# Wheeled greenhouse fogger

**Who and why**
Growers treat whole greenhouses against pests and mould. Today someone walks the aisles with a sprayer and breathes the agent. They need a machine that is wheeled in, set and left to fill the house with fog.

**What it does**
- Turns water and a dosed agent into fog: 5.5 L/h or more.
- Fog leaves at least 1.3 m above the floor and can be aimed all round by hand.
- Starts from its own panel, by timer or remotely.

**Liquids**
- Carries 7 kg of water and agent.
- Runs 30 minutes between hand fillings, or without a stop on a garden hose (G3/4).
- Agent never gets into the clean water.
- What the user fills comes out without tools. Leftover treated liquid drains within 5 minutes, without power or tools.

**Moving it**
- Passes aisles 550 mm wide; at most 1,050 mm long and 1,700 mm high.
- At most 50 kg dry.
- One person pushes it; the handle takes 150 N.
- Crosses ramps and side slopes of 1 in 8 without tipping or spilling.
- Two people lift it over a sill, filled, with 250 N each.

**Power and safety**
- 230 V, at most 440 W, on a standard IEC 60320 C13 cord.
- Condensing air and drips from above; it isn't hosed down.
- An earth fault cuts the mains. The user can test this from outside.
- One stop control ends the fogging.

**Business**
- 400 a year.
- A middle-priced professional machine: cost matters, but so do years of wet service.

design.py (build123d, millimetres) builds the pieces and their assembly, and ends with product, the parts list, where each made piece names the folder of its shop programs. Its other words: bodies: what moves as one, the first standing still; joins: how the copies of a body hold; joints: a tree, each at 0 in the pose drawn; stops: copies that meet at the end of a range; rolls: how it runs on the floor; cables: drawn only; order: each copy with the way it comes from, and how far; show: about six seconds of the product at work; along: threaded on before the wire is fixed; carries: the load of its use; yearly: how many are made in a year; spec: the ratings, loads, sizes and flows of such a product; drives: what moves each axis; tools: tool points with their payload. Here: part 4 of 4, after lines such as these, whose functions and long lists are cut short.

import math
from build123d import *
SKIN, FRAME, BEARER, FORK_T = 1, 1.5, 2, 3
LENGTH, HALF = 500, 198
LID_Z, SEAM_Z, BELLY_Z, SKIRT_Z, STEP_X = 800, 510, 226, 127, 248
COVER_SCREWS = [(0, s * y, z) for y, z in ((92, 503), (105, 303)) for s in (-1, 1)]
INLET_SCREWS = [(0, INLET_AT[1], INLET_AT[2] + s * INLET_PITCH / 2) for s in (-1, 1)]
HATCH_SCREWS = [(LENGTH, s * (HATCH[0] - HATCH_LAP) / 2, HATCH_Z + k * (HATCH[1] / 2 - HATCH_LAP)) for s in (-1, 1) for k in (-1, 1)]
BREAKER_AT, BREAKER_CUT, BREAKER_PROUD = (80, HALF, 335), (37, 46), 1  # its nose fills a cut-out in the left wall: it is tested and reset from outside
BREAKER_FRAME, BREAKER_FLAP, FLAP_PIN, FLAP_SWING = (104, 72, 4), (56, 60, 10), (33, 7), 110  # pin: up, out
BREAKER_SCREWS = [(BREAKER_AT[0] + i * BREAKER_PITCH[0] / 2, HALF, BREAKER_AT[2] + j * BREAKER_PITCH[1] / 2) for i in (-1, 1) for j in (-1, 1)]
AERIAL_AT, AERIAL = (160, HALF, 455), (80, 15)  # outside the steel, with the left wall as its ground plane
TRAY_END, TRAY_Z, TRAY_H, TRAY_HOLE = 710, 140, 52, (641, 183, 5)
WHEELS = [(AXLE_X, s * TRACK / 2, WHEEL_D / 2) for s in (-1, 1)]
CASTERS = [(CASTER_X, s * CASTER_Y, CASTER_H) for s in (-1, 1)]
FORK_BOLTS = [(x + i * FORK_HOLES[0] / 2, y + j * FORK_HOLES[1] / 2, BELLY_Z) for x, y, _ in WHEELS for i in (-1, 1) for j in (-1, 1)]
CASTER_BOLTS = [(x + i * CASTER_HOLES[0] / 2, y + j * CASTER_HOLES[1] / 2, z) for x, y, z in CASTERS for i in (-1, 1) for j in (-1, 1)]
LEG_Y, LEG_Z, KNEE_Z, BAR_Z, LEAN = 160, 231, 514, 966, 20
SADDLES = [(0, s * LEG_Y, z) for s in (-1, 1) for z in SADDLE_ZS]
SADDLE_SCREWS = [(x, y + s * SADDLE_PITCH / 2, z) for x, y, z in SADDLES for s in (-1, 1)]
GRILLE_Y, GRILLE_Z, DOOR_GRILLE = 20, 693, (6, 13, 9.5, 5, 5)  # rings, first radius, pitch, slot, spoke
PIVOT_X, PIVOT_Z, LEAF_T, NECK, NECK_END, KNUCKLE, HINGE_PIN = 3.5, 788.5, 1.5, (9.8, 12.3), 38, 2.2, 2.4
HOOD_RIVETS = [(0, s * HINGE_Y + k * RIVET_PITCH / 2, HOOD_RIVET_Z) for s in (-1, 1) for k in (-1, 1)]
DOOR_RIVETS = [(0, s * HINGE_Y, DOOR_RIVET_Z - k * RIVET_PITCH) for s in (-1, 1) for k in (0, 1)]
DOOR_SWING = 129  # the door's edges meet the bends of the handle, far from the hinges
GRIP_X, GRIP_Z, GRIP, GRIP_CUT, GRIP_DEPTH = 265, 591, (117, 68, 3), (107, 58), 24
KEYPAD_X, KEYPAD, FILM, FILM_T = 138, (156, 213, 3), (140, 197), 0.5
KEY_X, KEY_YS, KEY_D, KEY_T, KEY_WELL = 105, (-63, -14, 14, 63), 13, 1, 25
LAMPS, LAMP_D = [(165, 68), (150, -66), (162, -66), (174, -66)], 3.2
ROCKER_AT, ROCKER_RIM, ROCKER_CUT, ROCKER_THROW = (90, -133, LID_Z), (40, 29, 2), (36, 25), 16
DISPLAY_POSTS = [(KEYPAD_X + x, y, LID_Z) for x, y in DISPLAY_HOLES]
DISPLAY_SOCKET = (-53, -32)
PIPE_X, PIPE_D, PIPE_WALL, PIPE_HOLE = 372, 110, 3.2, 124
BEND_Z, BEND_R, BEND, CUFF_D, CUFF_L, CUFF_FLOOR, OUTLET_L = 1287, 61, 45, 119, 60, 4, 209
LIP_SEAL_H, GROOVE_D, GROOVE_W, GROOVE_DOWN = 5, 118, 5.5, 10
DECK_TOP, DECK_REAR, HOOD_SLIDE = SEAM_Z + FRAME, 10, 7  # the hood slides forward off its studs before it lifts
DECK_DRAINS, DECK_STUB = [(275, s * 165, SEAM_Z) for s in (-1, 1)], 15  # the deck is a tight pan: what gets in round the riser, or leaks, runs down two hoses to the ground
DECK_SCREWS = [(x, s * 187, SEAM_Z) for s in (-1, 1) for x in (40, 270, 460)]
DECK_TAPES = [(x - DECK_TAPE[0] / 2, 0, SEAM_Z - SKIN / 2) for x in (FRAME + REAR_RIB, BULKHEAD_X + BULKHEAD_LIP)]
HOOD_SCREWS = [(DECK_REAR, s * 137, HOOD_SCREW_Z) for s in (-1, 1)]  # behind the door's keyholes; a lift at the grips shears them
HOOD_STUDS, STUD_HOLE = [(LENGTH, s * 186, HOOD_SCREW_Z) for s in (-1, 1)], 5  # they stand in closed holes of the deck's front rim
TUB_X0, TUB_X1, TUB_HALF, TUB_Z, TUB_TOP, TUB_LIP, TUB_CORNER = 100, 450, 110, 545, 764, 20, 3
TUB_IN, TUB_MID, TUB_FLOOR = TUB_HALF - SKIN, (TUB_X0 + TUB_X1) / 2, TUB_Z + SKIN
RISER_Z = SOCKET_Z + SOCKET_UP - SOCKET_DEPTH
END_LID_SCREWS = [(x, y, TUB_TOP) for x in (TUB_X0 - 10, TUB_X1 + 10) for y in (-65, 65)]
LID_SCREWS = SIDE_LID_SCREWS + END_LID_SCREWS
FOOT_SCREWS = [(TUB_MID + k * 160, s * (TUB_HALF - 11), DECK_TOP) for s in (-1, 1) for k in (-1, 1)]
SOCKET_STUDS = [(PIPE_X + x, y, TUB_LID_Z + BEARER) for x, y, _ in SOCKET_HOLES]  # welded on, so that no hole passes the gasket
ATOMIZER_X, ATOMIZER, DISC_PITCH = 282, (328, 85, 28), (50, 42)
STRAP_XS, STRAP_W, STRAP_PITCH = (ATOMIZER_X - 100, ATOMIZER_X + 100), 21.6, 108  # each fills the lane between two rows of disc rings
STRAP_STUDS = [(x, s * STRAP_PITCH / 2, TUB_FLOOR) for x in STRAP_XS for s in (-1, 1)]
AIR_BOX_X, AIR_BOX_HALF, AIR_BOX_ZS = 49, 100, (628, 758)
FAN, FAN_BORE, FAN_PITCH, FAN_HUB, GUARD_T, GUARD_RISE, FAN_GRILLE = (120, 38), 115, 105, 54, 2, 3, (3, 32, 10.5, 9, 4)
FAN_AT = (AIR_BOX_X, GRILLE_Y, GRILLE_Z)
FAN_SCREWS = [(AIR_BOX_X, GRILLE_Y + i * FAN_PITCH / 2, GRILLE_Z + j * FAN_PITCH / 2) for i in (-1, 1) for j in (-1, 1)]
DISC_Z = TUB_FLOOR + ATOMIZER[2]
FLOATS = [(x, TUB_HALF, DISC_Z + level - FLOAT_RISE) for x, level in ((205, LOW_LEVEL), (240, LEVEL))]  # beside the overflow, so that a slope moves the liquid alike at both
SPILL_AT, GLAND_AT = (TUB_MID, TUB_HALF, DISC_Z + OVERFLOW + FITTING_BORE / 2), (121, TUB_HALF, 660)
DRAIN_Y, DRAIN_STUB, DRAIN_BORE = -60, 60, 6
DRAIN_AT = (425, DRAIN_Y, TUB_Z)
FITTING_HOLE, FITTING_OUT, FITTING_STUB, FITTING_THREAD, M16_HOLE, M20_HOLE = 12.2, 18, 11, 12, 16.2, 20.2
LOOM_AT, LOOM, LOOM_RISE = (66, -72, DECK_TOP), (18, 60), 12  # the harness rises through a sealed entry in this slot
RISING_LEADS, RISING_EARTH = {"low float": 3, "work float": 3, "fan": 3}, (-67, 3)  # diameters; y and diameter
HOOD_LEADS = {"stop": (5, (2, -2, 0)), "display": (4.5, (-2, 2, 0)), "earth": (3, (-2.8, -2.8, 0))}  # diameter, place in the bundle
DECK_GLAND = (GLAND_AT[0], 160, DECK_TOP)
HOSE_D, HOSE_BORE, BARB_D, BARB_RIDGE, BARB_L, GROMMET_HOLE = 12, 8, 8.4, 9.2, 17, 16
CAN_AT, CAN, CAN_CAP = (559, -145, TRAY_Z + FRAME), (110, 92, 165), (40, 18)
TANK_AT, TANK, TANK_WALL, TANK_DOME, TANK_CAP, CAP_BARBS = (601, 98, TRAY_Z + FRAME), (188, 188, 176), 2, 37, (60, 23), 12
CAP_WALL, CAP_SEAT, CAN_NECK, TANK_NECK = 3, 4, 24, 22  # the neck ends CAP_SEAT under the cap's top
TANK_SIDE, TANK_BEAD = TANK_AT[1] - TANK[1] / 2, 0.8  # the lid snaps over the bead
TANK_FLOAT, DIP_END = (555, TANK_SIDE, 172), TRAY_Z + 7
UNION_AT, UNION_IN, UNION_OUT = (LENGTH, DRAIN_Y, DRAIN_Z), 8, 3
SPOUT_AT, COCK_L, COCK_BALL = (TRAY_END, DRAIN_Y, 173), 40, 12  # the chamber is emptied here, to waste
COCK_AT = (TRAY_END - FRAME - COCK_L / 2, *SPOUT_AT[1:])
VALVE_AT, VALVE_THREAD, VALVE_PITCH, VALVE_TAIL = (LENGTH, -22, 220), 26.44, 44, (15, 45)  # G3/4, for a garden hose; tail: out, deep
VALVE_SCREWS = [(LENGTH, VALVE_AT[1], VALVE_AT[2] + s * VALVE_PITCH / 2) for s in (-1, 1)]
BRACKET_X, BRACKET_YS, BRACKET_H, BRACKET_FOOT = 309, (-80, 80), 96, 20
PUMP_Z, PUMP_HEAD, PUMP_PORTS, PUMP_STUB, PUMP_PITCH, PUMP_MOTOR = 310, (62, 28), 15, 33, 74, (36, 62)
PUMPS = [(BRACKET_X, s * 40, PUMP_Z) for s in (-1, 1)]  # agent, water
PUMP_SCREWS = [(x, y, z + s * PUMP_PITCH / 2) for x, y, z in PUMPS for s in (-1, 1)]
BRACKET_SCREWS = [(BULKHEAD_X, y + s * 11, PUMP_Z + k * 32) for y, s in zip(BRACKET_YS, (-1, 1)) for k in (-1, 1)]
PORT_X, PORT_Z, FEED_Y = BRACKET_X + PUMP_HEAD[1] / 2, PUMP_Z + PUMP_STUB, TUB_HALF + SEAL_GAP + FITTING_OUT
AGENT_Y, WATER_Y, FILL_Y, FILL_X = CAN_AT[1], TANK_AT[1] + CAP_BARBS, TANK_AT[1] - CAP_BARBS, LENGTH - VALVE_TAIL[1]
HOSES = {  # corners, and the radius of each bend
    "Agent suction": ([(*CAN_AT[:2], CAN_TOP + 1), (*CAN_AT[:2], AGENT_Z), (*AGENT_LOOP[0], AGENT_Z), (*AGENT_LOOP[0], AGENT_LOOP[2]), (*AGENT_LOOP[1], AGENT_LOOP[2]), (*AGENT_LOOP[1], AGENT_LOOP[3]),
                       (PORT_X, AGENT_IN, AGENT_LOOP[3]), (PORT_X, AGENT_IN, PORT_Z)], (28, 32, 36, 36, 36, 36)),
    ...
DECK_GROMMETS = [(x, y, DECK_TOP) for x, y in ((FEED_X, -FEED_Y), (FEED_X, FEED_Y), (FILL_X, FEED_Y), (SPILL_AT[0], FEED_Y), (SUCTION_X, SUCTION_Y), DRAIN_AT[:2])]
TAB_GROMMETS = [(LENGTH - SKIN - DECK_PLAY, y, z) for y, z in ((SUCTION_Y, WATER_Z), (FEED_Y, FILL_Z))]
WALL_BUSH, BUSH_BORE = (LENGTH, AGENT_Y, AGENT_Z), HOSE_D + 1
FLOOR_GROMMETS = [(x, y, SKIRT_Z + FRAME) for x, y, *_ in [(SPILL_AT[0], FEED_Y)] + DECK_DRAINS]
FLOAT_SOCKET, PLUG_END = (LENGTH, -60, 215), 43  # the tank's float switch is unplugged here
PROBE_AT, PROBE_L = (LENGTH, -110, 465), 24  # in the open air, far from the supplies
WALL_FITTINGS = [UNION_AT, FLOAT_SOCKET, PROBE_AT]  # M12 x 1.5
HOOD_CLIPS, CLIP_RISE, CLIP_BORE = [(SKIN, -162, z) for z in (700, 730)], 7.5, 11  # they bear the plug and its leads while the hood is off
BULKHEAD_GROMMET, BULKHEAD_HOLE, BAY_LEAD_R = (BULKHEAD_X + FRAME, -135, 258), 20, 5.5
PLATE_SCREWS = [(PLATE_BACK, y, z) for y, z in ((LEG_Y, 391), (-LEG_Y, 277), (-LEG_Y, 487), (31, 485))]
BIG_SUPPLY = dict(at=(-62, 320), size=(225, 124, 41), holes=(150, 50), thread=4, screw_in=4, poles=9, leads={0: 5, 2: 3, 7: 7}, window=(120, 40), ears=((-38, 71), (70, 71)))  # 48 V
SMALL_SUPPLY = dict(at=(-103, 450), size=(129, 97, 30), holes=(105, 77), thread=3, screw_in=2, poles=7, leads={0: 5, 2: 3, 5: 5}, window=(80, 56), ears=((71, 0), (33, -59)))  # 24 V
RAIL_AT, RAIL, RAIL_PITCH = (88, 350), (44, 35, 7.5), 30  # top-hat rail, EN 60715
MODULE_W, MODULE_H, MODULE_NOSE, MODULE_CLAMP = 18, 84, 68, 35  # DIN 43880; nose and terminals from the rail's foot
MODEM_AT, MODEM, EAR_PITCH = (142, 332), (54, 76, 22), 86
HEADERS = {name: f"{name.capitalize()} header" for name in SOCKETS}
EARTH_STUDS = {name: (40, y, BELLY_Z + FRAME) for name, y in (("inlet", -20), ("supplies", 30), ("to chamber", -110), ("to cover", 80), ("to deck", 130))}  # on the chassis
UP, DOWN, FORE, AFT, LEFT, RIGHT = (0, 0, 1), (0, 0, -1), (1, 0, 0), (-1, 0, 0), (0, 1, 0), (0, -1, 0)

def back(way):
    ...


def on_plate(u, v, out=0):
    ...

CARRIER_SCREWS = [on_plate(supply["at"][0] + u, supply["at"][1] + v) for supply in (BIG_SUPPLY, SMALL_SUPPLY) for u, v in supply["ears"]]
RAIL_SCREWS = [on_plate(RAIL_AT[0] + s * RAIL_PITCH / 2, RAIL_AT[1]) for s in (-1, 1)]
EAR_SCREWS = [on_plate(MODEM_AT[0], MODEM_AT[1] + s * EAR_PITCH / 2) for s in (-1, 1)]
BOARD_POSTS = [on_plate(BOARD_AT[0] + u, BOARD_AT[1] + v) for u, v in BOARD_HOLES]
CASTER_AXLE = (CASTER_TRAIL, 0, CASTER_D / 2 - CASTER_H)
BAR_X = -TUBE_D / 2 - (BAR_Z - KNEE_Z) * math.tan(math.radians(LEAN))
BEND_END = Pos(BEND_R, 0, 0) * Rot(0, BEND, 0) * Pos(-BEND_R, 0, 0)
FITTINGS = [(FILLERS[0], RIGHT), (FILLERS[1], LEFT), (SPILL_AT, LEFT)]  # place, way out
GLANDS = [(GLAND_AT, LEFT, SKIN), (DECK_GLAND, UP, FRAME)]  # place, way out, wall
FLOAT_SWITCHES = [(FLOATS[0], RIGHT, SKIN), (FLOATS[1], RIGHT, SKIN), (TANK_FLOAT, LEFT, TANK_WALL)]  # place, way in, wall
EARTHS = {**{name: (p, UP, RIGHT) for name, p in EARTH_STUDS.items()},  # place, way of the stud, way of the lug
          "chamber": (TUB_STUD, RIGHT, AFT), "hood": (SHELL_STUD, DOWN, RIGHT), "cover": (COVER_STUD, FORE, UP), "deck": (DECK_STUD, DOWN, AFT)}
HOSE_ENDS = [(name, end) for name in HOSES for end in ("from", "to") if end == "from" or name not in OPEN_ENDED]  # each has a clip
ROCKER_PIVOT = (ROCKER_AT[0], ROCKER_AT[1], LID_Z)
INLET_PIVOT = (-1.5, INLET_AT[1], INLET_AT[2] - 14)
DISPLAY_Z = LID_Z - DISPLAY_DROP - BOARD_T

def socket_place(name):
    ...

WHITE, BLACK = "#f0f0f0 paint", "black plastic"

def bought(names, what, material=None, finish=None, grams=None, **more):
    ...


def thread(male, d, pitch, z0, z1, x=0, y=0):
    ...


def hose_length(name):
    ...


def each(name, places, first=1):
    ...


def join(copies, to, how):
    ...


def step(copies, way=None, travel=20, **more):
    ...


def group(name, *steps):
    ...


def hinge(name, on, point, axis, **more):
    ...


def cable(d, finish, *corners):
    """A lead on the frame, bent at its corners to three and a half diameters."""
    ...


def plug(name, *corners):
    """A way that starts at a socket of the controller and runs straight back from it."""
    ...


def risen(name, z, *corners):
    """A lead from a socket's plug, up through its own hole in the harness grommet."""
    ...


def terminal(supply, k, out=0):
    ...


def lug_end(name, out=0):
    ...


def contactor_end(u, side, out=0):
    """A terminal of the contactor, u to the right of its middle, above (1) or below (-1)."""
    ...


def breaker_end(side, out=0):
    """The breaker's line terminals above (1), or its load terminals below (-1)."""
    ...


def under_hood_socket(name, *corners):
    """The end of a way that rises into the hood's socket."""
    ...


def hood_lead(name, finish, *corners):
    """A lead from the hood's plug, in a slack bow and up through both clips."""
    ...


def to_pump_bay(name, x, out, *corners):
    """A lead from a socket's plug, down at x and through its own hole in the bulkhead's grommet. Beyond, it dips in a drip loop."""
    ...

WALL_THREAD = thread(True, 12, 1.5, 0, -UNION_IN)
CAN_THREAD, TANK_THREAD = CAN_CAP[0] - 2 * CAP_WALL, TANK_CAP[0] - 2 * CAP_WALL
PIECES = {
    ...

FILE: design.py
    **bought("Inlet valve", "solenoid water inlet valve G3/4, normally closed, potted coil IP65, 24 V 5 W, 0.2 to 10 bar, with strainer, check valve and 2 L/min regulator, 8 mm tail", "PP", "#d8d4c4 plastic", 105,
             threads=[thread(True, VALVE_THREAD, 1.814, 0, 14), *[thread(False, 4, 0.7, -FRAME, -FRAME - 8, 0, s * VALVE_PITCH / 2) for s in (-1, 1)]]),
    **bought("Inlet cap", "blanking cap G3/4", "PP", BLACK, 4, threads=[thread(False, VALVE_THREAD, 1.814, 2, 14)]),
    **bought("Drain valve", "mini ball valve, PTFE seats, female M10 x 1, 8 mm tail, wing handle", "stainless steel 316", "stainless steel", 60,
             threads=[{"male": False, "d": 10, "pitch": 1, "from": [COCK_L / 2, 0, 0], "to": [COCK_L / 2 - 9, 0, 0]}]),
    **bought("Drain handle", "mini ball valve, PTFE seats, female M10 x 1, 8 mm tail, wing handle", "stainless steel 316", "stainless steel", 14),
    **bought("Drain stub", f"weld-on hose tail, 8 mm, {DRAIN_STUB} long, stainless", "stainless steel 316", "stainless steel", 48),
    **bought("Deck stub", f"weld-on hose tail, 8 mm, {DECK_STUB} long, stainless", "stainless steel 316", "stainless steel", 17),
    **bought("Drain union", "bulkhead hose union M12 x 1.5, two 8 mm tails, stainless", "stainless steel 316", "stainless steel", 17, threads=[WALL_THREAD]),
    **bought("Float switch", "side-mount float switch M16, reed contact 50 V 0.5 A, switches at 10 degrees", "PP", "white plastic", 12, threads=[thread(True, 16, 1.5, 0, -19)]),
    **bought("Float", "side-mount float switch M16, reed contact 50 V 0.5 A, switches at 10 degrees", "PP", "white plastic", 4),
    **bought("Float nut, Gland nut", "locknut M16 x 1.5", "PA6", "light grey plastic", 1.3, threads=[thread(False, 16, 1.5, 0, 5)]),
    **bought("Float seal, Gland seal", "flat sealing ring 16 x 22 x 1.5, FKM", "rubber FKM", "black rubber", 0.5),
    **bought("Cable gland", "cable gland M16 x 1.5, cable 4.5 to 10 mm, IP68", "PP", "light grey plastic", 6, threads=[thread(True, 16, 1.5, 1, -8)]),
    **bought("Float socket", "M12 panel connector, A-coded, 2-pole, IP67", "PA6", BLACK, 6, threads=[WALL_THREAD, thread(True, 12, 1, UNION_OUT, UNION_OUT + 9)]),
    **bought("Float plug", "M12 cable connector, A-coded, 2-pole, IP67", "PA6", BLACK, 10, threads=[thread(False, 12, 1, UNION_OUT + 1, UNION_OUT + 9)]),
    **bought("Wall nut", "locknut M12 x 1.5", "PA6", "light grey plastic", 1, threads=[thread(False, 12, 1.5, 0, 5)]),
    **bought("Cable clip", f"self-adhesive cable clip 20 x 20, for bundles to {CLIP_BORE} mm", "PA6", "white plastic", 1.5),
    **bought("Fitting elbow", "hose elbow with sealing flange, female M12 x 1.5, 8 mm tail", "PP", "white plastic", 4, threads=[thread(False, 12, 1.5, 0, 10)]),
    **bought("Fitting sleeve", "tank outlet sleeve, male M12 x 1.5", "PP", "white plastic", 1.2, threads=[thread(True, 12, 1.5, 0, -FITTING_THREAD)]),
    **bought("Fitting seal", "flat sealing ring 12 x 19 x 1.5, FKM", "rubber FKM", "black rubber", 0.5),
    **bought("Floor grommet, Deck grommet", "open EPDM grommet 12 x 16 x 21, groove 1.5", "rubber EPDM", "black rubber", 1.4, flexible=True),
    **bought("Bulkhead grommet", f"split EPDM cable entry for a {BULKHEAD_HOLE} hole, 1.5 mm panel, five leads, IP54", "rubber EPDM", "black rubber", 2.5, flexible=True),
    **bought("Wall bush", f"split nylon snap bush {GROMMET_HOLE} x {BUSH_BORE}", "PA6", "white plastic", 1, flexible=True),
    **bought("Harness grommet", f"split rubber cable entry for a slot {LOOM[1]} x {LOOM[0]}, 1.5 mm panel, four leads, IP65", "rubber EPDM", "black rubber", 22, flexible=True),
    **bought("Riser lip seal", f"lip seal, U-ring {PIPE_D} x {GROOVE_D} x {LIP_SEAL_H}, FKM", "rubber FKM", "black rubber", 9),
    **bought("Elbow", "PVC pipe elbow 110, 45 degrees, solvent sockets", "PVC", "#f6f6f6 plastic", 330),
    **bought("Agent can", "square can 1.5 L, blow-moulded", "HDPE", "#f2f2f2 plastic", 110, threads=[thread(True, CAN_THREAD, 3, CAN[2] + 12, CAN[2] + CAN_NECK)]),
    **bought("Can cap", "open screw cap 34", "PP", "#f2f2f2 plastic", 6, threads=[thread(False, CAN_THREAD, 3, -CAP_SEAT, -16)]),
    **bought("Can insert", "vented cap insert 34 with an 8 mm tail above and below", "PP", "#f2f2f2 plastic", 4),
    **bought("Water tank", "square tank 5.5 L", "HDPE", "#dcdcd8 plastic", 310),
    **bought("Tank lid", "domed snap-on lid for the 5.5 L tank", "HDPE", "#f4ecec plastic", 110, threads=[thread(True, TANK_THREAD, 3, TANK_DOME + 6, TANK_DOME + TANK_NECK)]),
    **bought("Tank cap", "open screw cap 54, fluted", "PP", "#f2f2f2 plastic", 12, threads=[thread(False, TANK_THREAD, 3, -CAP_SEAT, -20)]),
    **bought("Tank insert", "vented cap insert 54 with two 8 mm tails above and one below", "PP", "#f2f2f2 plastic", 8),
    **{f"{name} hose": bought("hose", f"silicone hose 8 x 12, {hose_length(name):.0f} long", "silicone", "#dcdce4 rubber", round(hose_length(name) * 0.072), tube=HOSE_D, flexible=True)["hose"] for name in HOSES},
    **bought("Hose clip", "ear hose clip 11.7, stainless", "stainless steel 304", "stainless steel", 1.2),
}

SIDES = ("right", "left")
HOSE_TAILS = {"Agent suction": ("Can insert-1", "Pump-1"), "Water suction": ("Tank insert-1", "Pump-2"), "Agent feed": ("Pump-1", "Fitting elbow-1"), "Water feed": ("Pump-2", "Fitting elbow-2"),
              "Fill": ("Inlet valve-1", "Tank insert-1"), "Drain": ("Drain stub-1", "Drain union-1"), "Waste": ("Drain union-1", "Drain valve-1"),
              "Overflow": ("Fitting elbow-3",), "Right spill": ("Deck stub-1",), "Left spill": ("Deck stub-2",), "Dip": ("Can insert-1",), "Tank dip": ("Tank insert-1",)}
CAP_ENDS = [("Agent suction", "from"), ("Water suction", "from"), ("Fill", "to")]
HEADER_COPIES = [f"{name}-1" for name in HEADERS.values()]
LID_NUTS = {"Chamber side right-1": each("Lid nut", 2), "Chamber side left-1": each("Lid nut", 2, 3), "Chamber trough-1": each("Lid nut", END_LID_SCREWS, 5)}
EARTH_COPY = {name: k for k, name in enumerate(EARTHS, 1)}
STUDS = {"Chassis-1": each("Earth stud", EARTH_STUDS), "Chamber trough-1": each("Strap stud", STRAP_STUDS), "Chamber lid-1": each("Socket stud", SOCKET_STUDS),
         **{sheet: [f"Earth stud-{EARTH_COPY[name]}"] for name, sheet in (("chamber", "Chamber side right-1"), ("hood", "Hood shell-1"), ("cover", "Rear cover-1"), ("deck", "Deck-1"))}}

JOINS = [
    *[[a, b, "weld"] for a in ("Side panel right-1", "Side panel left-1") for b in ("Chassis-1", "Rear panel-1", "Front panel-1", "Bulkhead-1", "Tray-1")],
    *join(["Rear panel-1", "Front panel-1", "Bulkhead-1", "Axle bearer-1"], "Chassis-1", "weld"),
    *join(["Rear panel-1", "Side panel right-1", "Side panel left-1"], "Rear rib-1", "weld"), *join(["Front panel-1", "Caster bearer-1"], "Tray-1", "weld"),
    *join(each("Fork nut", FORK_BOLTS), "Axle bearer-1", "weld"), *join(each("Caster nut", CASTER_BOLTS), "Caster bearer-1", "weld"),  # projection welds
    *join(each("Fork cheek", 2), "Fork plate-1", "weld"), *join(each("Fork cheek", 2, 3), "Fork plate-2", "weld"),  # MAG fillets
    *join(["Hood rear-1", "Hood front-1"], "Hood shell-1", "weld"),  # TIG, ground flush
    *join(["Chamber side right-1", "Chamber side left-1", "Air box-1", "Drain stub-1"], "Chamber trough-1", "weld"), *join(each("Deck stub", DECK_DRAINS), "Deck-1", "weld"),  # TIG, leak-tested
    *join(["Baffle-1", "Splash plate-1"], "Chamber lid-1", "weld"), *join(["Hood lug right-1", "Hood lug left-1"], "Hood rear-1", "weld"),  # spot welds
    *[[sheet, stud, "weld"] for sheet, studs in STUDS.items() for stud in studs],  # capacitor discharge
    *join(each("Deck nut", 3), "Side panel right-1", "press"), *join(each("Deck nut", 3, 4), "Side panel left-1", "press"),
    *join(each("Cover nut", COVER_SCREWS) + each("Inlet nut", INLET_SCREWS) + each("Saddle nut", SADDLE_SCREWS), "Rear panel-1", "press"), *join(each("Hatch nut", HATCH_SCREWS), "Front panel-1", "press"),
    *join(each("Bracket nut", BRACKET_SCREWS) + each("Plate standoff", PLATE_SCREWS), "Bulkhead-1", "press"),
    *join(each("Rail nut", RAIL_SCREWS) + each("Carrier nut", CARRIER_SCREWS) + each("Ear nut", EAR_SCREWS) + each("Controller standoff", BOARD_POSTS), "Gear plate-1", "press"), *join(each("Pump nut", PUMP_SCREWS), "Pump bracket-1", "press"),
    *join(each("Breaker nut", BREAKER_SCREWS), "Breaker bracket-1", "press"), *[[f"Hood nut-{k}", f"Hood lug {side}-1", "press"] for k, side in enumerate(SIDES, 1)],
    *[[copy, wall, "press"] for wall, copies in LID_NUTS.items() for copy in copies], *join(each("Fan nut", FAN_SCREWS), "Air box-1", "press"),
    *join(each("Foot nut", 2), "Chamber side right-1", "press"), *join(each("Foot nut", 2, 3), "Chamber side left-1", "press"),
    *join(each("Hood stud", HOOD_STUDS), "Hood front-1", "press"), *join(each("Display standoff", DISPLAY_POSTS), "Hood shell-1", "press"),
    *join(each("Bearing outer ring", 2), "Wheel hub-1", "press"), *join(each("Bearing outer ring", 2, 3), "Wheel hub-2", "press"),
    *join(each("Tube plug", 2), "Handle-1", "press"), *join("Inlet boot-1", "Mains inlet-1", "press"),
    *join("Riser lip seal-1", "Riser socket-1", "snap"),  # it is folded in, and springs out into its groove
    *join("Breaker-1", "Breaker bracket-1", "snap"), *join("Contactor-1", "DIN rail-1", "snap"), *join([*each("Grip", 2), "Stop switch-1"], "Hood shell-1", "snap"),
    *join("Wall bush-1", "Front panel-1", "snap"), *join(each("Floor grommet", FLOOR_GROMMETS), "Chassis-1", "snap"), *join("Bulkhead grommet-1", "Bulkhead-1", "snap"),
    *join(each("Deck grommet", DECK_GROMMETS + TAB_GROMMETS) + ["Harness grommet-1", "Door latch-1"], "Deck-1", "snap"),
    *join(HEADER_COPIES, "Controller board-1", "solder"), *join([*each("Key switch", KEY_YS), "Display socket-1"], "Display board-1", "solder"),
    *join("Intake seal-1", "Fan shroud-1", "glue"), *join("Mesh frame-1", "Door-1", "magnet"), *join("Intake mesh-1", "Mesh frame-1", "glue"),
    *join(["Display lens-1", *each("Light pipe", LAMPS)], "Keypad plate-1", "glue"), *join(each("Key", KEY_YS), "Keypad film-1", "glue"),
    *join(["Hood shell-1", "Keypad film-1"], "Keypad plate-1", "glue"),  # transfer tape, which isn't drawn
    *join("Deck tape-1", "Rear rib-1", "glue"), *join("Deck tape-2", "Bulkhead-1", "glue"), *join(each("Cable clip", HOOD_CLIPS), "Hood rear-1", "glue"),  # by their adhesive pads
    *join(["Riser-1", "Outlet tube-1"], "Elbow-1", "glue"),  # solvent cement
    *join(["Agent can-1", "Water tank-1"], "Tray-1", "rests"), *join("Tank lid-1", "Water tank-1", "snap"),
    *[[f"{name} hose-1", tail, "press"] for name, tails in HOSE_TAILS.items() for tail in tails],  # stretched over barbs
    *[[f"Hose clip-{k}", f"{name} hose-1", "clamp"] for k, (name, _) in enumerate(HOSE_ENDS, 1)],
]


def fitting_steps(k):
    _, way = FITTINGS[k - 1]
    return step(f"Fitting seal-{k}", back(way)), step(f"Fitting sleeve-{k}", back(way)), step(f"Fitting seal-{k + len(FITTINGS)}", way), step(f"Fitting elbow-{k}", way)


def gland_steps(k):
    _, way, _ = GLANDS[k - 1]
    return step(f"Gland seal-{k}", way), step(f"Cable gland-{k}", way), step(f"Gland nut-{k}", back(way))


def float_steps(k):
    _, way, _ = FLOAT_SWITCHES[k - 1]
    return step(f"Float seal-{k}", way), step([f"Float switch-{k}", f"Float-{k}"], way, 25), step(f"Float nut-{k}", back(way))


def earth_steps(*names):
    way = EARTHS[names[0]][1]
    return [step([f"Earth {part}-{EARTH_COPY[name]}" for name in names], way, 12) for part in ("washer", "lug", "nut")]


def supply_steps(name):
    return group(name.lower(), step(f"{name} carrier-1"), step([f"{name}-1", f"{name} cover-1"], AFT), step(each(f"{name} screw", 4), FORE))


def clip_step(ends):
    # An ear clip is slid along its hose first, and pinched shut in place
    return step([f"Hose clip-{HOSE_ENDS.index(end) + 1}" for end in ends], in_place="opened")


def hose_steps(*names):
    """The ends that go on the caps hang free for now."""
    return [s for name in names for s in (step(f"{name} hose-1", in_place="threaded"), clip_step(end for end in HOSE_ENDS if end[0] == name and end not in CAP_ENDS))]


def cap_steps(name, dip):
    return group(f"{name.lower()} insert", step(f"{name} insert-1"), step(f"{dip} hose-1", DOWN), clip_step([(dip, "from")])), step(f"@{name.lower()} insert", UP, 250), step(f"{name} cap-1", UP, 30)


def running_gear_steps(k):
    a, b, side = 2 * k - 1, 2 * k, SIDES[k - 1]
    return [
        group(f"{side} fork", step(f"Fork plate-{k}"), step(each("Fork cheek", 2, a), DOWN)), step(f"@{side} fork", DOWN, 30), step(f"Wheel brake-{k}", DOWN), step(each("Fork bolt", 4, 4 * k - 3), DOWN),
        group(f"{side} wheel", step([f"Wheel hub-{k}", f"Tyre-{k}"]), step([f"Bearing outer ring-{a}", f"Bearing inner ring-{a}"], RIGHT), step(f"Distance tube-{k}", LEFT, 60),
              step([f"Bearing outer ring-{b}", f"Bearing inner ring-{b}"], LEFT), step(f"Axle-{k}", LEFT, 80), step(f"Wheel spacer-{a}", RIGHT), step(f"Wheel spacer-{b}", LEFT)),
        step(f"@{side} wheel", DOWN, 150), step(f"Axle screw-{a}", RIGHT), step(f"Axle screw-{b}", LEFT),
        step([f"Caster {part}-{k}" for part in ("plate", "fork", "wheel", "tread")], DOWN),
        *[step([f"Caster bolt-{4 * k - n}" for n in pair], path=[[0, 0, -22], [0, 25 * s, 0], [0, 0, -110]]) for s, pair in ((-1, (3, 1)), (1, (2, 0)))]]


ORDER = [
    # the lower body is welded, then coated with its studs and threads masked
    step("Chassis-1"), step(STUDS["Chassis-1"], UP),
    group("axle bearer", step("Axle bearer-1"), step(each("Fork nut", FORK_BOLTS), UP)), step("@axle bearer", UP, 30),
    group("right side", step("Side panel right-1"), step(each("Deck nut", 3), DOWN)), step("@right side", RIGHT, 40),
    group("bulkhead", step("Bulkhead-1"), step(each("Bracket nut", BRACKET_SCREWS), AFT), step(each("Plate standoff", PLATE_SCREWS), FORE)), step("@bulkhead", LEFT, 400),
    group("left side", step("Side panel left-1"), step(each("Deck nut", 3, 4), DOWN)), step("@left side", LEFT, 40),
    group("rear panel", step("Rear panel-1"), step("Rear rib-1", FORE), step(each("Cover nut", COVER_SCREWS) + each("Inlet nut", INLET_SCREWS) + each("Saddle nut", SADDLE_SCREWS), FORE)), step("@rear panel", AFT, 40),
    group("front panel", step("Front panel-1"), step(each("Hatch nut", HATCH_SCREWS), AFT)), step("@front panel", FORE),
    group("caster bearer", step("Caster bearer-1"), step(each("Caster nut", CASTER_BOLTS), UP)),
    group("tray", step("Tray-1"), step("@caster bearer", DOWN)), step("@tray", FORE),
    *running_gear_steps(1), *running_gear_steps(2),
    step(["Drain valve-1", "Drain handle-1"], UP, 40), step("Tray spout-1", FORE), step(["Wall bush-1", "Bulkhead grommet-1"], FORE), step(each("Floor grommet", FLOOR_GROMMETS), UP),
    step(["Drain union-1", "Float socket-1", "Humidity probe-1"], FORE, 30), step(each("Wall nut", WALL_FITTINGS), AFT, 30), step("Aerial-1", LEFT), step(f"Wall nut-{len(WALL_FITTINGS) + 1}", RIGHT),
    step("Inlet valve-1", path=[[-20, 0, 0], [0, 0, 330]]), step(each("Valve screw", VALVE_SCREWS), FORE), step("Inlet cap-1", FORE), *earth_steps(*EARTH_STUDS),
    # dry bay and pump bay
    group("controller", step("Controller board-1"), step(HEADER_COPIES, AFT)), supply_steps("Atomizer supply"), supply_steps("Control supply"),
    group("gear plate", step("Gear plate-1"), step(each("Rail nut", RAIL_SCREWS) + each("Carrier nut", CARRIER_SCREWS) + each("Ear nut", EAR_SCREWS) + each("Controller standoff", BOARD_POSTS), FORE),
          step("@atomizer supply", AFT), step("@control supply", AFT), step(each("Carrier screw", CARRIER_SCREWS), AFT), step("DIN rail-1", AFT),
          step(each("Rail screw", RAIL_SCREWS), AFT), step("Contactor-1", AFT), step("Modem-1", AFT), step(each("Ear screw", EAR_SCREWS), AFT), step("@controller", AFT), step(each("Controller screw", BOARD_POSTS), AFT)),
    step("@gear plate", path=[[-20, 0, 0], [0, 0, 270]]), step(each("Plate screw", PLATE_SCREWS), AFT, 240),
    step(["Mains inlet-1", "Inlet rocker-1"], AFT, 40), step(each("Inlet screw", 2), AFT), step("Inlet boot-1", path=[[11, 0, 0], [0, 0, 6], [8, 0, 0], [0, 0, 280]]),
    group("breaker", step("Breaker bracket-1"), step(each("Breaker nut", BREAKER_SCREWS), RIGHT), step("Breaker-1", LEFT, 70)), step("@breaker", path=[[0, -35, 0], [0, 0, 230]]),
    step(["Breaker window-1", "Breaker flap-1"], LEFT), step(each("Breaker screw", BREAKER_SCREWS), LEFT),
    group("pumps", step("Pump bracket-1"), step(each("Pump nut", PUMP_SCREWS), AFT), step(["Pump-1", "Pump rotor-1"], FORE, 70), step(["Pump-2", "Pump rotor-2"], FORE, 70), step(each("Pump screw", PUMP_SCREWS), FORE)),
    step("@pumps", path=[[20, 0, 0], [0, 0, 280]]), step(each("Bracket screw", BRACKET_SCREWS), FORE, 280),
    # wet end, on the bench
    group("chamber lid", step("Chamber lid-1"), step(["Baffle-1", "Splash plate-1"], DOWN), step(STUDS["Chamber lid-1"], UP), step(each("Socket spacer", SOCKET_STUDS), UP), step("Socket gasket-1", UP),
          step("Riser socket-1", UP, 40), step(each("Socket washer", SOCKET_STUDS), UP), step(each("Socket nut", SOCKET_STUDS), UP), step("Riser lip seal-1", UP)),
    group("air box", step("Air box-1"), step(each("Fan nut", FAN_SCREWS), FORE)),
    group("trough", step("Chamber trough-1"), step(each("Strap stud", STRAP_STUDS), UP), step(LID_NUTS["Chamber trough-1"], DOWN), step("Drain stub-1", DOWN), step("@air box", AFT, 30)),
    group("right wall", step("Chamber side right-1"), step(STUDS["Chamber side right-1"], RIGHT), step(LID_NUTS["Chamber side right-1"], DOWN), step(each("Foot nut", 2), UP)),
    group("left wall", step("Chamber side left-1"), step(LID_NUTS["Chamber side left-1"], DOWN), step(each("Foot nut", 2, 3), UP)),
    group("chamber", step("@trough"), step("@right wall", RIGHT, 40), step("@left wall", LEFT, 40), *float_steps(1), *float_steps(2), step("Atomizer-1", UP, 230),
          step(each("Strap washer", STRAP_STUDS), UP), step(each("Atomizer strap", STRAP_XS), UP, 230), step(each("Strap nut", STRAP_STUDS), UP),
          *[s for k in (1, 2, 3) for s in fitting_steps(k)], *gland_steps(1), *earth_steps("chamber"),
          step(["Fan frame-1", "Fan rotor-1"], AFT), step("Fan shroud-1", AFT), step("Fan guard-1", AFT), step(each("Fan screw", FAN_SCREWS), AFT, 50), step("Intake seal-1", AFT),
          step("Lid gasket-1", UP), step(each("Lid spacer", LID_SCREWS), UP), step("@chamber lid", UP, 130), step(each("Lid screw", LID_SCREWS), UP)),

    group("deck", step("Deck-1"), step(STUDS["Deck-1"], DOWN), step(each("Deck stub", DECK_DRAINS), DOWN), *earth_steps("deck"), *gland_steps(2),
          step(["Door latch-1", "Latch plunger-1"], AFT, 45), step(each("Deck grommet", DECK_GROMMETS) + ["Harness grommet-1"], UP), step(each("Deck grommet", TAB_GROMMETS, len(DECK_GROMMETS) + 1), FORE),
          step("Hood socket seal-1", UP), step("Hood socket-1", UP), step("Hood socket nut-1", DOWN), step("@chamber", UP, 110), step(each("Foot washer", FOOT_SCREWS), DOWN), step(each("Foot screw", FOOT_SCREWS), DOWN)),
    step(each("Deck tape", DECK_TAPES), UP), step("@deck", UP, 60), step(each("Deck washer", DECK_SCREWS), UP), step(each("Deck screw", DECK_SCREWS), UP),
    # the hoses are clipped inside while the hatch is open and the tray is empty
    *hose_steps("Drain", "Overflow", "Right spill", "Left spill", "Agent feed", "Water feed", "Agent suction", "Water suction", "Fill"),
    step("Pump hatch-1", FORE), step(each("Hatch screw", HATCH_SCREWS), FORE), *hose_steps("Waste"),
    group("tank", step("Water tank-1"), *float_steps(3), step("Tank lid-1", UP), *cap_steps("Tank", "Tank dip")), step("@tank", UP, 60),
    group("can", step("Agent can-1"), *cap_steps("Can", "Dip")), step("@can", UP, 60), clip_step(CAP_ENDS), step("Float plug-1", FORE),
    # hood
    group("display", step("Display board-1"), step(each("Key switch", KEY_YS), UP), step("Display socket-1", DOWN)),
    group("keypad", step("Keypad plate-1"), step("Keypad film-1", UP), step(["Display lens-1", *each("Key", KEY_YS), *each("Light pipe", LAMPS)], UP)),
    *[group(f"{side} lug", step(f"Hood lug {side}-1"), step(f"Hood nut-{k}", FORE)) for k, side in enumerate(SIDES, 1)],
    group("hood rear", step("Hood rear-1"), step("@right lug", FORE), step("@left lug", FORE)), group("hood front", step("Hood front-1"), step(each("Hood stud", HOOD_STUDS), FORE)),
    group("hood", step("Hood shell-1"), step(each("Display standoff", DISPLAY_POSTS), UP), step(STUDS["Hood shell-1"], DOWN), step("@hood rear", AFT), step("@hood front", FORE),
          *earth_steps("hood"), step(each("Cable clip", HOOD_CLIPS), FORE),
          step("Grip-1", RIGHT, 30), step("Grip-2", LEFT, 30), step(["Stop switch-1", "Stop rocker-1"], UP, 30), step("@display", DOWN), step(each("Display screw", DISPLAY_POSTS), DOWN), step("@keypad", UP),
          *[step([f"Hinge base-{k}", f"Hinge leaf-{k}"], path=[[20, 0, 0], [0, 0, -290]]) for k in (1, 2)], step(each("Base rivet", HOOD_RIVETS), AFT)),
    step("@hood", path=[[HOOD_SLIDE, 0, 0], [0, 0, 300]]), step(each("Hood screw", HOOD_SCREWS), AFT), step("Hood plug-1", path=[[0, 0, 15], [-70, 0, 0]]),
    group("door", step("Door-1"), step(["Mesh frame-1", "Intake mesh-1"], FORE)), step("@door", AFT), step(each("Leaf rivet", DOOR_RIVETS), AFT),
    group("rear cover", step("Rear cover-1"), step(STUDS["Rear cover-1"], FORE), *earth_steps("cover")), step("@rear cover", AFT), step(each("Cover screw", COVER_SCREWS), AFT),
    group("handle", step("Handle-1"), step(each("Tube plug", 2), DOWN)), step("@handle", AFT), step(each("Saddle", SADDLES), AFT, 30), step(each("Saddle screw", SADDLE_SCREWS), AFT),
    group("duct", step("Elbow-1"), step("Riser-1", DOWN, 60), step("Outlet tube-1", (math.sin(math.radians(BEND)), 0, math.cos(math.radians(BEND))), 60)), step("@duct", UP, 60),
]

# Rails
#   230 V, 3.7 A: inlet (slow 6.3 A fuse, two-pole switch; a boot on its tabs, a second sleeve on its lead) - breaker (6 A, 30 mA; under its flap in the left wall) - control supply, and - contactor - atomizer supply.
#   Earth: inlet - chassis - supplies, rear cover, deck, chamber, and the hood by its plug's leading contact. Door and pump hatch close rooms without mains; hatch and handle are bonded by their screws.
#   45 V, 7 A: atomizer supply (12.5 A) - atomizer, through two glands.
#   24 V, 2.8 A, and no more while a pump starts, as its switch then pulses: control supply (4.5 A) - controller J1 (VH, 10 A), slow fuse 4 A - the 5 V converter, and - fuse 0.5 A - modem (J6, which also carries its 5 V TTL serial lines).
#   24 V run, 2.6 A: controller J2 (VH, 10 A) - hood plug (7.5 A) - stop switch - back to J2. It feeds every drive and the contactor's coil, so the switch, or a pulled hood plug, stops them all.
#   5 V, 0.3 A: converter on the controller - processor, display board (J3, by the hood plug), humidity probe (J4).
# Loads, each with its own slow fuse, a 3 A plug and a 60 V 4 A low-side switch with a diode: fan 1.5 A (J7, fuse 2 A), water pump 0.4 A, also at its pulsed start (J8, 0.63 A), agent pump likewise (J9),
# inlet valve 0.2 A (J10, 0.5 A), contactor coil 0.1 A (J11, 0.5 A). A shunt reads each pump's current, and the processor cuts a pump that takes over 0.8 A for half a second.
# Inputs: low float (J12), working float (J13), tank float (J14), the run rail, four keys on the display board.
# When the tank float reads low, the inlet valve adds 3 L to the last 1 L, from above the water;
# if the float stays down, no hose is on, and the tank is filled by hand. The tank holds clean water only: the hand valve empties the chamber to waste in 3 minutes, without power.
# The fan draws about 150 m3/h, all through the door's filter. The mains bay's 50 W leave by the rear cover's vents and the steel walls.
# Each lead is one cable with all its cores, and a sensor's or motor's own flying lead is taken as part of it
MAINS, EARTH, LEAD = "grey rubber", "#7fb52a rubber", "black rubber"
MOTOR_X, MOTOR_Z = BRACKET_X - PUMP_MOTOR[1], PUMP_Z - 16
ATOMIZER_LEAD = ATOMIZER_X + 12 - ATOMIZER[0] / 2
MODEM_PORTS = [on_plate(MODEM_AT[0] + s * 14, MODEM_AT[1] + MODEM[1] / 2, MODEM[2] / 2) for s in (-1, 1)]  # data and supply, aerial
CABLES = [
    cable(6, MAINS, (32, -82.5, 266), (97, -82.5, 266), (97, 110, 266), (125, 180, 266), (125, 180, 403), breaker_end(1, 26), breaker_end(1)),  # a lead of 5 in a second insulating sleeve, from end to end
    cable(5, MAINS, breaker_end(-1), breaker_end(-1, 20), (85, -10, 273), (85, -10, 312), (150, -108, 310), (150, -108, 432), contactor_end(4.5, 1, 40), contactor_end(4.5, 1)),
    cable(5, MAINS, contactor_end(-4.5, 1), contactor_end(-4.5, 1, 27), (145, 4.5 - RAIL_AT[0], 419), (145, *terminal(SMALL_SUPPLY, 0)[1:]), terminal(SMALL_SUPPLY, 0)),
    cable(5, MAINS, contactor_end(0, -1), contactor_end(0, -1, 22), (140, -85, 284), (140, *terminal(BIG_SUPPLY, 0)[1:]), terminal(BIG_SUPPLY, 0)),
    cable(3, EARTH, (32, -80, 282.5), (37.5, -80, 282.5), (48, -77, 268), (72, -77, 268), (72, -52, 262), (40, -56, 256), lug_end("inlet", 18), lug_end("inlet")),
    cable(3, EARTH, lug_end("supplies"), lug_end("supplies", 15), (40, -3, 285), (110, *terminal(BIG_SUPPLY, 2)[1:]), terminal(BIG_SUPPLY, 2)),
    cable(3, EARTH, lug_end("supplies"), lug_end("supplies", 15), (40, -3, 400), (150, *terminal(SMALL_SUPPLY, 2)[1:]), terminal(SMALL_SUPPLY, 2)),
    cable(3, EARTH, lug_end("to chamber"), (40, -150, 230.5), (40, -150, 380), (LOOM_AT[0], RISING_EARTH[0], 440), (LOOM_AT[0], RISING_EARTH[0], 540), (76, -95, 580), (72, -113, 620), (72, -113, 690), lug_end("chamber")),
    cable(3, EARTH, lug_end("to chamber"), (40, -150, 230.5), *under_hood_socket("earth", (40, -150, 420))),
    hood_lead("earth", EARTH, (12, -166, 780), lug_end("hood", 25), lug_end("hood")),
    cable(3, EARTH, lug_end("to cover"), lug_end("to cover", 15), (40, 47, 300), (75, 30, 340), (40, 15, 385), lug_end("cover", 17), lug_end("cover")),
    cable(3, EARTH, lug_end("to deck"), lug_end("to deck", 15), (40, 97, 470), lug_end("deck", 42), lug_end("deck")),
    cable(7, LEAD, terminal(BIG_SUPPLY, 7), (140, *terminal(BIG_SUPPLY, 7)[1:]), (110, 100, 360), (*DECK_GLAND[:2], 440), (*DECK_GLAND[:2], GLAND_AT[2]), (GLAND_AT[0], 50, GLAND_AT[2]), (ATOMIZER_LEAD, 0, GLAND_AT[2] - 10), (ATOMIZER_LEAD, 0, DISC_Z + 10)),
    cable(5, LEAD, *plug("supply", (160, *socket_place("supply")[1:]), (160, *terminal(SMALL_SUPPLY, 5)[1:]), terminal(SMALL_SUPPLY, 5))),
    cable(3, LEAD, *plug("contactor", (170, *socket_place("contactor")[1:]), (170, -RAIL_AT[0], RAIL_AT[1] + MODULE_H / 2))),
    to_pump_bay("agent pump", 125, MOTOR_X + 8, (MOTOR_X + 8, -100, 245), (MOTOR_X + 8, PUMPS[0][1], 245), (MOTOR_X + 8, PUMPS[0][1], MOTOR_Z)),
    to_pump_bay("water pump", 115, MOTOR_X + 2, (MOTOR_X + 16, -100, 236), (MOTOR_X + 16, PUMPS[1][1], 236), (MOTOR_X + 16, PUMPS[1][1], MOTOR_Z)),
    to_pump_bay("probe", 105, 290, (400, -175, 235), (440, -175, PROBE_AT[2]), (455, *PROBE_AT[1:]), (LENGTH - UNION_IN, *PROBE_AT[1:])),
    to_pump_bay("valve", 95, 275, (320, VALVE_AT[1], 200), (370, *VALVE_AT[1:]), (FILL_X - 45, *VALVE_AT[1:])),
    to_pump_bay("tank float", 85, 295, (350, FLOAT_SOCKET[1], 195), (440, *FLOAT_SOCKET[1:]), (LENGTH - UNION_IN, *FLOAT_SOCKET[1:])),
    cable(4, LEAD, (LENGTH + PLUG_END, *FLOAT_SOCKET[1:]), (570, *FLOAT_SOCKET[1:]), (TANK_FLOAT[0], -50, TANK_FLOAT[2]), (TANK_FLOAT[0], TANK_SIDE - 15.8, TANK_FLOAT[2])),
    *[risen(name, z - 30, (52, -55, z), (52, 145, z), (x, 145, z), (x, y + 16.8, z)) for name, (x, y, z) in zip(("low float", "work float"), FLOATS)],
    risen("fan", 610, (AIR_BOX_X - 2.5, GRILLE_Y, 610), (AIR_BOX_X - 2.5, GRILLE_Y, GRILLE_Z - FAN[0] / 2)),
    cable(HOOD_LEADS["stop"][0], LEAD, *plug("stop", *under_hood_socket("stop", (60, *socket_place("stop")[1:])))),
    cable(HOOD_LEADS["display"][0], LEAD, *plug("display", *under_hood_socket("display", (145, *socket_place("display")[1:]), (115, -45, 462), (80, -100, 462)))),
    hood_lead("stop", LEAD, (50, -172, 754), (60, -160, 715), (ROCKER_AT[0], ROCKER_AT[1] - 6, 730), (ROCKER_AT[0], ROCKER_AT[1] - 6, LID_Z - 26)),
    hood_lead("display", LEAD, (10, -100, 770), (45, DISPLAY_SOCKET[1], DISPLAY_Z - 3), (KEYPAD_X + DISPLAY_SOCKET[0] - 9, DISPLAY_SOCKET[1], DISPLAY_Z - 3)),
    cable(4, LEAD, *plug("modem", (172, *socket_place("modem")[1:]), (172, -20, 460), (172, MODEM_PORTS[0][1], 460), (*MODEM_PORTS[0][:2], 410), MODEM_PORTS[0])),
    cable(3, LEAD, MODEM_PORTS[1], (*MODEM_PORTS[1][:2], 440), (AERIAL_AT[0], -140, 495), (AERIAL_AT[0], 120, 495), (AERIAL_AT[0], 160, AERIAL_AT[2]), (AERIAL_AT[0], HALF - UNION_IN, AERIAL_AT[2])),
]

MOUTH, THROAT = (list((Pos(PIPE_X, 0, BEND_Z) * BEND_END * Pos(0, 0, CUFF_FLOOR + OUTLET_L - inside)).position) for inside in (0, PIPE_D / 2))

product = {
    "name": "Wheeled ultrasonic greenhouse fogger",
    "yearly": 400,
    "pieces": PIECES,
    "bodies": {
        "frame": ["Chassis-1"],
        **{f"{side} wheel": [f"Tyre-{k}", f"Wheel hub-{k}", *each("Bearing outer ring", 2, 2 * k - 1)] for k, side in enumerate(SIDES, 1)},
        **{f"{side} swivel": [f"Caster fork-{k}"] for k, side in enumerate(SIDES, 1)},
        **{f"{side} caster": [f"Caster wheel-{k}", f"Caster tread-{k}"] for k, side in enumerate(SIDES, 1)},
        "outlet": ["Riser-1", "Elbow-1", "Outlet tube-1"], "fan": ["Fan rotor-1"], "agent pump": ["Pump rotor-1"], "water pump": ["Pump rotor-2"],
        "stop switch": ["Stop rocker-1"], "mains switch": ["Inlet rocker-1"], "drain": ["Drain handle-1"], "flap": ["Breaker flap-1"],
        "door": ["Door-1", *each("Hinge leaf", 2), *each("Leaf rivet", DOOR_RIVETS), "Mesh frame-1", "Intake mesh-1"],
    },
    "joins": JOINS,
    "joints": [
        *[hinge(f"{side} wheel", "frame", p, LEFT) for side, p in zip(SIDES, WHEELS)],
        *[hinge(f"{side} swivel", "frame", p, UP) for side, p in zip(SIDES, CASTERS)],
        *[hinge(f"{side} caster", f"{side} swivel", Vector(p) + Vector(CASTER_AXLE), LEFT) for side, p in zip(SIDES, CASTERS)],
        hinge("outlet", "frame", (PIPE_X, 0, RISER_Z), UP, lifts_off=True, holds_by=["Riser lip seal-1", "Riser-1"]),
        hinge("fan", "frame", FAN_AT, AFT),  # it runs anticlockwise, seen from the door, and so blows into the air box
        hinge("agent pump", "frame", PUMPS[0], FORE), hinge("water pump", "frame", PUMPS[1], FORE),
        hinge("stop switch", "frame", ROCKER_PIVOT, LEFT, range=[0, ROCKER_THROW], holds_by=["Stop rocker-1", "Stop switch-1"]),
        hinge("mains switch", "frame", INLET_PIVOT, RIGHT, range=[0, ROCKER_THROW], holds_by=["Inlet rocker-1", "Mains inlet-1"]),
        hinge("drain", "frame", COCK_AT, UP, range=[0, 90], holds_by=["Drain handle-1", "Drain valve-1"]),
        hinge("flap", "frame", (BREAKER_AT[0], HALF + FLAP_PIN[1], BREAKER_AT[2] + FLAP_PIN[0]), FORE, range=[0, FLAP_SWING], holds_by=["Breaker flap-1", "Breaker window-1"]),
        hinge("door", "frame", (PIVOT_X, 0, PIVOT_Z), LEFT, range=[0, DOOR_SWING], holds_by=["Hinge leaf-1", "Hinge base-1"]),  # two hinges hold 1.1 N m; the door's weight asks 0.85
    ],
    "stops": [{"joint": "door", "at": 0, "between": ["Door-1", "Latch plunger-1"]}, {"joint": "door", "at": DOOR_SWING, "between": ["Door-1", "Handle-1"]}],
    "drives": [
        {"joint": "fan", "by": ["Fan frame-1", "Fan rotor-1"], "rated": 0.04, "peak": 0.06, "speed": 38400},
        *[{"joint": f"{name} pump", "by": [f"Pump-{k}", f"Pump rotor-{k}"], "rated": 0.15, "peak": 0.4, "speed": 1800} for k, name in enumerate(("agent", "water"), 1)],
    ],
    "tools": [{"on": "Outlet tube-1", "at": MOUTH, "payload_kg": 0}, {"on": "Tray-1", "at": [TANK_AT[0], 0, TRAY_Z], "payload_kg": 7}],
    # It is pushed by hand, and a foot brake parks each rear wheel. It tips at 16 degrees, with the chamber full and the door open, long before the liquid reaches the air slot.
    "rolls": {"along": [1, 0, 0], "wheels": [[f"{side} {joint}", f"{piece}-{k}"] for k, side in enumerate(SIDES, 1) for joint, piece in (("wheel", "Tyre"), ("caster", "Caster tread"))]},
    "cables": CABLES,
    "order": ORDER,
    "carries": [{"on": ["Tray-1"], "newtons": 75}, {"on": ["Chamber trough-1"], "newtons": 50}],
    "show": [
        {"move": {"roll": -400}, "seconds": 1.4},
        {"move": {"right swivel": 180, "left swivel": 180, "outlet": -90, "water pump": 720, "agent pump": 360}, "seconds": 1.1},
        {"move": {"outlet": 90, "fan": 3600, "water pump": 1800, "agent pump": 720}, "seconds": 2.2},
        {"move": {"outlet": 0, "fan": 4680, "drain": 90, "door": 70, "flap": 90}, "seconds": 1},
        {"move": {"door": 0, "flap": 0, "drain": 0, "right swivel": 0, "left swivel": 0}, "seconds": 0.8},
    ],
    "spec": {
        "size": [930, 414, 1520],
        "grams": 39000,
        "volts": 230, "watts": 440,
        "mates": [["Inlet valve-1", "G3/4"]],
        "loads": [{"on": "Handle-1", "newtons": 150, "way": [1, 0, 0], "at": [BAR_X, 0, BAR_Z]},
                  *[{"on": f"Grip-{k}", "newtons": 250, "way": [0, 0, 1], "at": [GRIP_X, s * HALF, GRIP_Z + GRIP_CUT[1] / 2]} for k, s in enumerate((-1, 1), 1)]],  # two people lift it, filled
        "flows": [{"of": "air", "bar": 0.001, "in": [(AIR_BOX_X + TUB_X0) / 2, GRILLE_Y, GRILLE_Z], "out": THROAT, "bore": 40},
                  {"of": "water", "bar": 0.02, "in": [SPILL_AT[0], TUB_IN - 1, SPILL_AT[2]], "out": [SPILL_AT[0], FEED_Y, SKIRT_Z], "bore": 5},
                  *[{"of": "water", "bar": 0.04, "in": [x, y, z - 3], "out": [x, y, SKIRT_Z], "bore": 5} for x, y, z in DECK_DRAINS],
                  {"of": "water", "bar": 0.04, "in": [*DRAIN_AT[:2], TUB_Z - 3], "out": [TRAY_END + 15, *SPOUT_AT[1:]], "open": {"drain": 90}, "shut": {"drain": 0}, "bore": 4}],
    },
}
